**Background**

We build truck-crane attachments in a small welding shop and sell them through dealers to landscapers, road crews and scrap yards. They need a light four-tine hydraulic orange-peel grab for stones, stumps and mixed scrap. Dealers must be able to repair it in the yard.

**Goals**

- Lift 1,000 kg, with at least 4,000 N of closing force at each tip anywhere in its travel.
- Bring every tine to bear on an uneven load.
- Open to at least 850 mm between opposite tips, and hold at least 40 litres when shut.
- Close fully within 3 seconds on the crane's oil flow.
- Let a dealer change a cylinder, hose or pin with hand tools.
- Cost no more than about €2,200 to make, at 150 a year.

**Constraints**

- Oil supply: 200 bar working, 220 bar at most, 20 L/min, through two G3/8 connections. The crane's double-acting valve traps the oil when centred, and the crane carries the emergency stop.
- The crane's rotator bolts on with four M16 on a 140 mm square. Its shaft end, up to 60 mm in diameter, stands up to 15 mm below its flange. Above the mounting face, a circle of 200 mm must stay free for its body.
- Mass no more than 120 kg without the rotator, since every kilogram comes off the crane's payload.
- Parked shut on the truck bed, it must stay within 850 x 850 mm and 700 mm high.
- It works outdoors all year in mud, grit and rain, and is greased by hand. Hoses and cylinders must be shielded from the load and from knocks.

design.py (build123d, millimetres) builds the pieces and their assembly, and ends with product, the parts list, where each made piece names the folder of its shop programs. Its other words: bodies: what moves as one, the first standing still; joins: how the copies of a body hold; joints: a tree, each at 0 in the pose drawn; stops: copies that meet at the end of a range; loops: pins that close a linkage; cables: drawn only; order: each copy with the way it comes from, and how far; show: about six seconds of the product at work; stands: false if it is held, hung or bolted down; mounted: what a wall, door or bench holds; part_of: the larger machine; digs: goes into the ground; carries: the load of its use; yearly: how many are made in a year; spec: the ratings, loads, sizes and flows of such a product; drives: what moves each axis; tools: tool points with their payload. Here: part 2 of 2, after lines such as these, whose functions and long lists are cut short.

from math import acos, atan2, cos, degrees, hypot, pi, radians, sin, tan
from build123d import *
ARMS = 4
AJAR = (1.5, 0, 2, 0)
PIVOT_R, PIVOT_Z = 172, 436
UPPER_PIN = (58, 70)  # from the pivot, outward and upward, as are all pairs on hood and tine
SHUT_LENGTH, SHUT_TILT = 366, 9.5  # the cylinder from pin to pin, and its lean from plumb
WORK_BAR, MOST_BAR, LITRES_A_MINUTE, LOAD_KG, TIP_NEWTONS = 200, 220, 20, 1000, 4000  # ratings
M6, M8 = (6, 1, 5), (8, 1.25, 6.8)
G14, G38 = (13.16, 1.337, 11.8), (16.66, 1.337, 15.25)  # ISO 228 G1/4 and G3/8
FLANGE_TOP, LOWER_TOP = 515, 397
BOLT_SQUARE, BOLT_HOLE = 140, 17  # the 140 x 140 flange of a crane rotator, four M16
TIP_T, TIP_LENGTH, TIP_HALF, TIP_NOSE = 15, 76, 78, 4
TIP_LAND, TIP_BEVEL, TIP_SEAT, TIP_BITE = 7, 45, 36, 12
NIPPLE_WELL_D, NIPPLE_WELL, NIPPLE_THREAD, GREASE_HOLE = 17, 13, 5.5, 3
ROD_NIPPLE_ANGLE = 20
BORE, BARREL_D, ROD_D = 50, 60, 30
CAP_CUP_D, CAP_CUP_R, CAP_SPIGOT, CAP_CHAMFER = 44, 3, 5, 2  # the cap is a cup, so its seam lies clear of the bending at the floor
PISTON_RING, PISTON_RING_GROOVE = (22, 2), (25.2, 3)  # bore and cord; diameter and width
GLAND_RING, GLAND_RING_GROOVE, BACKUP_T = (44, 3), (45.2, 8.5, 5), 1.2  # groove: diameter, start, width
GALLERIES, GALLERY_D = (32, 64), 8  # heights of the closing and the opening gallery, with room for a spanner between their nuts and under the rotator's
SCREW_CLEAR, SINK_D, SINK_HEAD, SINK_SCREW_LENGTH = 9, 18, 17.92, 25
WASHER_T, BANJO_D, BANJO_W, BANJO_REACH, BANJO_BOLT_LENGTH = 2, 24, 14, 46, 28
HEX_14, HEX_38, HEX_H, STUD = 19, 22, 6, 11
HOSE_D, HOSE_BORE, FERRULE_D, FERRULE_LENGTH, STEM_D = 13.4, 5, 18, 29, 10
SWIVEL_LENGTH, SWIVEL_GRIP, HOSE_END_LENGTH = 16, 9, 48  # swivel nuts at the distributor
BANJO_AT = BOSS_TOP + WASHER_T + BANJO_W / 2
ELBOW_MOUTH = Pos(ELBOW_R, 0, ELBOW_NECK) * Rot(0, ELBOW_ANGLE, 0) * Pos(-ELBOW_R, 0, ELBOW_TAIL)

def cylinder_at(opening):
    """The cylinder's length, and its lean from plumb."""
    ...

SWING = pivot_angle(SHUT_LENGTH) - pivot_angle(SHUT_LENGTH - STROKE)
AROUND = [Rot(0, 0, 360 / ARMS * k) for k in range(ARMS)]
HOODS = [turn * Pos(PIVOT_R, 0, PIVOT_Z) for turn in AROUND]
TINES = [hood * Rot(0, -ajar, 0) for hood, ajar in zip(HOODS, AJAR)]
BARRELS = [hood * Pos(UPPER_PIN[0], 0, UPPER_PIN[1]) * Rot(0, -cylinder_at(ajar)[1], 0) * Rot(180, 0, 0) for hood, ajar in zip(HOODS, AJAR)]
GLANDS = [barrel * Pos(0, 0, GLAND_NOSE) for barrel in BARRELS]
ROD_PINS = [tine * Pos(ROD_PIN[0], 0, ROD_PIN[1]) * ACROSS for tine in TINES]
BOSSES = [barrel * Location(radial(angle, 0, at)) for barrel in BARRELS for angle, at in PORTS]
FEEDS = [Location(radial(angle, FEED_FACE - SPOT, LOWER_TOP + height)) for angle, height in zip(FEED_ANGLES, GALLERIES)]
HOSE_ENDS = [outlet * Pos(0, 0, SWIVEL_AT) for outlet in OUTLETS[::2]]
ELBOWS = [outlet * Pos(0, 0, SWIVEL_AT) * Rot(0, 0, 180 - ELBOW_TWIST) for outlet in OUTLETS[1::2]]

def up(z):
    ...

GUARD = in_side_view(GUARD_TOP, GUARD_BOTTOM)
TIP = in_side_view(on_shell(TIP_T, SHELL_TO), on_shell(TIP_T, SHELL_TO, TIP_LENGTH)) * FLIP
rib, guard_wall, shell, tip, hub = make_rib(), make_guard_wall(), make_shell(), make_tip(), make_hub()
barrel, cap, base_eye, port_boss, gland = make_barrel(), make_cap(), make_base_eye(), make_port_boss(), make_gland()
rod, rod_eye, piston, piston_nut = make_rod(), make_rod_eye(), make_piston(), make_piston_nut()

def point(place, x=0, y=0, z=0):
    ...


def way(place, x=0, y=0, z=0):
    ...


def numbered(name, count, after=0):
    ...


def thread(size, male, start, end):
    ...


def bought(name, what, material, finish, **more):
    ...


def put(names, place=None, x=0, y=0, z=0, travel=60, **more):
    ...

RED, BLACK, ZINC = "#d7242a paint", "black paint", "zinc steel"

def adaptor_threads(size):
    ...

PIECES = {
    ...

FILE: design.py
    "Distributor screw": {"bought": f"ISO10642 M8x{SINK_SCREW_LENGTH} thread lock", "finish": ZINC},
    "Piston nut": {"bought": "ISO4032 M20x1.5 thread lock"},  # with this fine pitch it is sold as ISO 8673
    "Gland O-ring": {"bought": "ORING {}x{}".format(*GLAND_RING), "material": "rubber NBR"},
    "Piston O-ring": {"bought": "ORING {}x{}".format(*PISTON_RING), "material": "rubber NBR"},
    **bought("Backup ring", "split PTFE backup ring 45 x 50 x 1.2", "PTFE", "white plastic", grams=1, flexible=True),
    **bought("Guide band", "split PTFE-bronze guide band 47 x 50 x 5.8", "PTFE", "brown plastic", grams=4, flexible=True),
    **bought("Piston seal", "double-acting polyurethane piston seal 50 x 42 x 6, 400 bar", "TPU", "blue rubber", grams=4),
    **bought("Rod seal", "polyurethane U-cup rod seal 30 x 38 x 6, 400 bar", "TPU", "blue rubber", grams=3),
    **bought("Wiper", "nitrile rod wiper 30 x 38 x 4/7", "rubber NBR", "black rubber", grams=2),
    **bought("Port washer", "bonded sealing washer G1/4, steel with NBR lip", "steel", ZINC, grams=3),
    **bought("Feed washer", "bonded sealing washer G3/8, steel with NBR lip", "steel", ZINC, grams=4),
    **bought("Banjo", "banjo hose fitting G1/4 DN6 with crimped ferrule, 400 bar", "steel", ZINC, grams=65),
    **bought("Banjo bolt", "banjo bolt G1/4, 400 bar", "steel", ZINC, grams=38, threads=[thread(G14, True, (0, 0, -BANJO_W - WASHER_T), (0, 0, -BANJO_BOLT_LENGTH))]),
    **bought("Hose end", "swivel hose fitting G1/4 DN6 with crimped ferrule, 400 bar", "steel", ZINC, grams=70, threads=[thread(G14, False, (0, 0, 0), (0, 0, SWIVEL_GRIP))]),
    **bought("Hose elbow", "45 degree swept swivel hose fitting G1/4 DN6 with crimped ferrule, 400 bar", "steel", ZINC, grams=75, threads=[thread(G14, False, (0, 0, 0), (0, 0, SWIVEL_GRIP))]),
    **bought("Outlet adaptor", "male adaptor G1/4 x G1/4, 400 bar", "steel", ZINC, grams=35, threads=adaptor_threads(G14)),
    **bought("Feed adaptor", "male adaptor G3/8 x G3/8, 400 bar", "steel", ZINC, grams=48, threads=adaptor_threads(G38)[:1]),
    **bought("Grease nipple", "grease nipple DIN 71412 A M6 x 1", "steel", ZINC, grams=3, threads=[thread(M6, True, (0, 0, 0), (0, 0, -NIPPLE_THREAD))]),
}

PISTON_AREA = pi * BORE ** 2 / 4
PUSH = WORK_BAR / 10 * PISTON_AREA  # N from each cylinder
ROD_SPEED = LITRES_A_MINUTE * 1e6 / 60 / ARMS / PISTON_AREA  # mm a second, with all four closing
TIP_POINT = (TIP_LENGTH - TIP_BITE, 0, TIP_LAND)
TIP_REACH = (TIP * Pos(*TIP_POINT)).position.length
HOSE_LENGTHS = (265, 330)  # the short and the long hose between their ferrules: the long one lies slack over the base eye when shut, and just reaches roof and guard wide open
# A point of a hose, and its heading there: in the hood's frame, and in the cylinder's
SHORT_RISE = ((-22, -3, 28), (5, -0.5, 8))  # between the flange and the hub
SHORT_CREST = ((-4, 9, -54), (9, 0.7, -2))
LONG_CREST, LONG_FLANK = ((4, -11, -29), (3, 0, 1)), ((45, -12, 27), (1, 0, 4))
HOSE_OUT, HOSE_OVER, HOSE_AWAY = 65, 105, 160  # a hose end's way from its outlet: clear of the flange, up to this height over the pivot, and out over the base eye


class Arm:
    """One of the four arms: its copies, and what it adds to each list of the product."""

    def __init__(self, k):
        self.k, self.n, self.ajar = k, k + 1, AJAR[k]
        self.hood, self.tine, self.barrel = HOODS[k], TINES[k], BARRELS[k]
        self.bosses, self.mouths = BOSSES[2 * k:2 * k + 2], (HOSE_ENDS[k] * up(HOSE_END_LENGTH), ELBOWS[k] * ELBOW_MOUTH)
        self.length, self.lean = cylinder_at(self.ajar)
        self.opens = way(self.hood, y=-1)
        self.ribs, self.hub_bushes = self.all("Rib", 2), self.all("Hub bush", 2)
        self.base_bushes, self.rod_bushes = self.all("Eye bush", 2), self.all("Eye bush", 2, after=2 * ARMS)
        self.pivot_nipple, self.base_nipple, self.rod_nipple = (f"Grease nipple-{self.n + ARMS * i}" for i in range(3))
        self.upper_screw, self.rod_screw = (f"Lock screw-{self.n + ARMS * i}" for i in range(2))
        self.long_collars, self.short_collars = (self.each(f"{side} pivot collar", f"{side} upper collar") for side in ("Long", "Short"))
        self.rod_collars = self.each("Long rod collar", "Short rod collar")

    def one(self, name):
        return f"{name}-{self.n}"

    def each(self, *names):
        return [self.one(name) for name in names]

    def all(self, name, count, after=0):
        return numbered(name, count, after + self.k * count)

    def bodies(self):
        return {
            f"tine {self.n}": [*self.each("Shell", "Tip", "Guard wall", "Hub", "Rod pin"), *self.ribs, *self.hub_bushes, *self.rod_collars, self.rod_screw],
            f"barrel {self.n}": [*self.each("Barrel", "Cap", "Base eye", "Gland", "Gland O-ring", "Backup ring", "Wiper"), *self.base_bushes, self.base_nipple,
                                 *(copy for name in ("Port boss", "Rod seal", "Banjo", "Banjo bolt") for copy in self.all(name, 2)), *self.all("Port washer", 4)],
            f"rod {self.n}": [*self.each("Rod", "Rod eye", "Piston", "Piston nut", "Piston seal", "Piston O-ring"), *self.all("Guide band", 2), *self.rod_bushes, self.rod_nipple]}

    def joins(self):
        """All welds are MAG: butt seams at tip, guard wall, cap, port bosses and rod, and fillets elsewhere."""
        # Each collar has a fillet all round on its wall's outer face, with legs as long as the wall is thick; the beads aren't drawn
        welds = [(self.one("Hood"), other) for other in ("Lower plate-1", "Flange-1", *self.long_collars, *self.short_collars)]
        welds += [(rib, other) for rib in self.ribs for other in self.each("Hub", "Shell", "Tip", "Guard wall")]
        welds += [*zip(self.rod_collars, self.ribs), self.each("Tip", "Shell"), self.each("Cap", "Barrel"), self.each("Base eye", "Cap"), self.each("Rod", "Rod eye")]
        welds += zip(self.all("Port boss", 2), self.each("Cap", "Barrel"))
        seats = ((self.hub_bushes, "Hub"), (self.base_bushes, "Base eye"), (self.rod_bushes, "Rod eye"))
        return [*([*pair, "weld"] for pair in welds), *([bush, self.one(eye), "press"] for bushes, eye in seats for bush in bushes),
                [*self.each("Backup ring", "Gland"), "snap"]]  # a split ring, sprung into its groove

    def travel(self, opening):
        return cylinder_at(opening)[0] - self.length

    def joints(self):
        tine, barrel, rod = (f"{body} {self.n}" for body in ("tine", "barrel", "rod"))
        return [
            {"name": tine, "type": "hinge", "on": "head", "moves": tine, "at": point(self.hood), "axis": self.opens, "range": [-self.ajar, SWING - self.ajar]},
            {"name": barrel, "type": "hinge", "on": "head", "moves": barrel, "at": point(self.barrel), "axis": self.opens, "range": [SHUT_TILT - self.lean, cylinder_at(SWING)[1] - self.lean]},
            {"name": rod, "type": "slide", "on": barrel, "moves": rod, "at": point(GLANDS[self.k]), "axis": way(self.barrel, z=1), "range": [self.travel(SWING), self.travel(0)]}]

    def loop(self):
        return {"between": [f"rod {self.n}", f"tine {self.n}"], "at": point(ROD_PINS[self.k]), "axis": self.opens}

    def stops(self):
        return [{"joint": f"rod {self.n}", "at": self.travel(0), "between": self.each("Piston", "Gland")},
                {"joint": f"rod {self.n}", "at": self.travel(SWING), "between": self.each("Rod", "Cap")}]

    def drive(self):
        # These are the closing figures; opening, the annulus pulls with 25 kN at 66 mm a second
        return {"joint": f"rod {self.n}", "by": self.each("Barrel", "Piston"), "rated": round(PUSH), "peak": round(PUSH * MOST_BAR / WORK_BAR), "speed": round(ROD_SPEED)}

    def tool(self):
        return {"on": self.one("Tip"), "at": point(self.tine * TIP, *TIP_POINT), "payload_kg": LOAD_KG / ARMS}

    def work(self):
        return {"drive": f"rod {self.n}", "by": "fluid", "out": f"tine {self.n}", "travel": int(SWING), "newtons": round(TIP_NEWTONS * TIP_REACH), "rated": round(PUSH)}

    def loads(self):
        """Full pressure in the barrel, and the tine stalled: its tip against the heap, and against a stone that bears square on the inner face."""
        torque = MOST_BAR / 10 * PISTON_AREA * (UPPER_PIN[0] * cos(radians(self.lean)) + UPPER_PIN[1] * sin(radians(self.lean)))
        tip = (TIP * Pos(*TIP_POINT)).position
        ways = (Vector(-tip.Z, 0, tip.X).normalized(), Vector(way(TIP, z=-1)))
        return [{"in": self.one("Barrel"), "bar": MOST_BAR},
                *({"on": self.one("Tip"), "newtons": round(torque / tip.cross(push).length), "way": way(self.tine, *push), "at": point(self.tine, *tip)} for push in ways)]

    def hoses(self):
        """Two-braid hose 2SN-K DN6, 400 bar. The short one rises inside the hood and loops to its banjo; the long one lies close over the base eye."""
        def passing(body, place, at=(0, 0, 0), heading=(0, 0, 1)):
            return [body, point(place, *at), way(place, *heading)]

        barrel, into_banjo = f"barrel {self.n}", ((BANJO_REACH, 0, BANJO_AT), (-1, 0, 0))
        routes = [[passing("head", self.mouths[0]), passing("head", self.hood, *SHORT_RISE), passing(barrel, self.barrel, *SHORT_CREST), passing(barrel, self.bosses[0], *into_banjo)],
                  [passing("head", self.mouths[1]), passing(barrel, self.barrel, *LONG_CREST), passing(barrel, self.barrel, *LONG_FLANK), passing(barrel, self.bosses[1], *into_banjo)]]
        return [{"d": HOSE_D, "length": length, "finish": "black rubber", "through": route} for length, route in zip(HOSE_LENGTHS, routes)]

    def flows(self):
        oil = {"of": "hydraulic oil", "bar": MOST_BAR, "bore": HOSE_BORE - 1}
        return [*(oil | {"in": point(feed, z=HEX_H + STUD), "out": point(mouth, z=-2)} for feed, mouth in zip(FEEDS, self.mouths)),
                *(oil | {"in": point(boss, BANJO_REACH - 2, 0, BANJO_AT), "out": point(boss, z=d / 2 - 1.5)} for boss, d in zip(self.bosses, (CAP_CUP_D, BORE)))]

    def weld_hood(self):
        return [put(self.one("Hood"), self.hood, z=1)]

    def weld_collars(self):
        return [put(self.long_collars, self.hood, y=1), put(self.short_collars, self.hood, y=-1)]

    def fit_outlets(self):
        return [put(self.all(name, 2, after), self.hood, x=1, travel=25) for name, after in (("Port washer", 4 * ARMS), ("Outlet adaptor", 0))]

    def fit_cylinder(self):
        n, one, at, washers = self.n, self.one, self.barrel, self.all("Port washer", 4)
        stacks = zip(washers[::2], self.all("Banjo", 2), washers[1::2], self.all("Banjo bolt", 2))
        return [
            {"group": f"barrel {n}", "steps": [
                put(one("Barrel")), put(one("Cap"), at, z=-1), put(one("Base eye"), at, z=-1), *(put(name, boss, z=1) for name, boss in zip(self.all("Port boss", 2), self.bosses)),
                put(self.base_bushes[0], at, y=1), put(self.base_bushes[1], at, y=-1), put(self.base_nipple, at, x=1)]},
            {"group": f"gland {n}", "steps": [
                put(one("Gland")), *(put(name, at, z=1) for name in (*self.all("Rod seal", 2), one("Wiper"))), put(one("Backup ring"), in_place="opened"), put(one("Gland O-ring"), at, z=-1)]},
            {"group": f"piston {n}", "steps": [
                put(one("Piston")), put(one("Piston O-ring"), at, z=1), put(one("Piston seal"), at, z=1), put(self.all("Guide band", 2), in_place="opened")]},
            {"group": f"rod {n}", "steps": [
                put(one("Rod")), put(one("Rod eye"), at, z=1), put(self.rod_bushes[0], at, y=1), put(self.rod_bushes[1], at, y=-1), put(self.rod_nipple, at * Rot(0, ROD_NIPPLE_ANGLE, 0), x=1),
                put(f"@gland {n}", at, z=-1, travel=120), put(f"@piston {n}", at, z=-1), put(one("Piston nut"), at, z=-1)]},
            {"group": f"cylinder {n}", "steps": [
                put(f"@barrel {n}"), put(f"@rod {n}", at, z=1, travel=120), *(put(name, boss, z=1) for stack, boss in zip(stacks, self.bosses) for name in stack)]},
            put(f"@cylinder {n}", self.hood, x=1, travel=150), put(one("Upper pin"), self.hood, y=1, travel=140), put(self.upper_screw, self.hood, z=1, travel=30),
            *(put(one(name), path=[point(AROUND[self.k], *move) for move in ((HOSE_OUT, 0, 0), (0, 0, PIVOT_Z + HOSE_OVER - LOWER_TOP - height), (HOSE_AWAY, 0, 0))])
              for name, height in zip(("Hose end", "Hose elbow"), GALLERIES))]

    def fit_tine(self):
        n, one, at = self.n, self.one, self.tine
        return [
            {"group": f"tine {n}", "steps": [
                put(one("Hub")), put(self.ribs[0], at, y=1), put(self.ribs[1], at, y=-1),
                put(one("Shell"), at, x=-1, z=0.2, travel=200), put(one("Tip"), at * TIP, z=1), put(one("Guard wall"), at * GUARD, z=1),
                put(self.rod_collars[0], at, y=1), put(self.rod_collars[1], at, y=-1),
                put(self.hub_bushes[0], at, y=-1), put(self.hub_bushes[1], at, y=1)]},
            put(f"@tine {n}", self.barrel, z=1, travel=400),
            put(one("Pivot pin"), at, y=1, travel=140), put(one("Pivot lock screw"), self.hood, z=1, travel=25), put(self.pivot_nipple, at, y=-1, travel=30),
            put(one("Rod pin"), at, y=1, travel=125), put(self.rod_screw, at, z=1, travel=30)]


arms = [Arm(k) for k in range(ARMS)]


def gathered(*lists):
    """What those methods give, arm by arm, in one list."""
    return [item for arm in arms for method in lists for item in method(arm)]


def tines_at(*openings):
    return {f"rod {arm.n}": arm.travel(opening) for arm, opening in zip(arms, openings)}


product = {
    "name": "Four-tine hydraulic orange-peel grab",
    "yearly": 150,
    "part_of": "truck crane",
    "stands": False,  # it hangs in use; parked shut, it rests on its eight ribs
    "mounted": ["Flange-1"],  # by the four M16 bolts that come with the rotator
    "digs": [*numbered("Tip", ARMS), *numbered("Shell", ARMS), *numbered("Rib", 2 * ARMS)],
    "pieces": PIECES,
    "bodies": {"head": [], **{name: members for arm in arms for name, members in arm.bodies().items()}},
    "joins": gathered(Arm.joins),
    "joints": gathered(Arm.joints),
    "loops": [arm.loop() for arm in arms],
    "stops": gathered(Arm.stops),
    "drives": [arm.drive() for arm in arms],
    "tools": [arm.tool() for arm in arms],
    # No electrics. Supply: the crane's double-acting valve, 200 bar (220 at most) and 20 L/min, on the two G3/8 feed adaptors.
    # The rotator's two hoses go on after its bolts, and loop down round the flange's slanted edges between the hoods.
    # Lower gallery -> four short hoses -> cap ports: closes. Upper gallery -> four long hoses -> rod ports: opens.
    # As is usual with such grabs, the crane's valve holds the load when it is centred, and the crane carries the stop button.
    "cables": gathered(Arm.hoses),
    # Head, tines, barrels and rods are reamed, bored or honed, and coated, after their last weld and before the next piece goes on
    "order": [
        put("Lower plate-1"), *gathered(Arm.weld_hood), put("Flange-1", Location(), z=1, travel=120), *gathered(Arm.weld_collars),
        put("Distributor-1", Location(), y=-1, travel=320), put(numbered("Distributor screw", 2), Location(), z=-1),
        *(put(copy, feed, z=1, travel=25) for name in ("Feed washer", "Feed adaptor") for copy, feed in zip(numbered(name, 2), FEEDS)),
        *gathered(Arm.fit_outlets), *gathered(Arm.fit_cylinder, Arm.fit_tine)],
    "show": [{"move": tines_at(*[SWING] * ARMS), "seconds": 1.8}, {"move": tines_at(16, 26, 22, 12), "seconds": 1.7},
             {"move": tines_at(*[SWING] * ARMS), "seconds": 1.2}, {"move": tines_at(*[0] * ARMS), "seconds": 2.3}],
    "carries": [{"on": numbered("Tip", ARMS), "newtons": LOAD_KG * 9.81}],
    "spec": {
        "grams": 100000,
        "size": [730, 720, 600],
        "use": "vehicle, outdoor",
        "mates": [["Flange-1", f"holes {BOLT_SQUARE}"], ["Distributor-1", "G3/8"]],
        "work": [arm.work() for arm in arms],
        "flows": gathered(Arm.flows),
        "loads": arms[0].loads(),  # the four arms are alike
    },
}
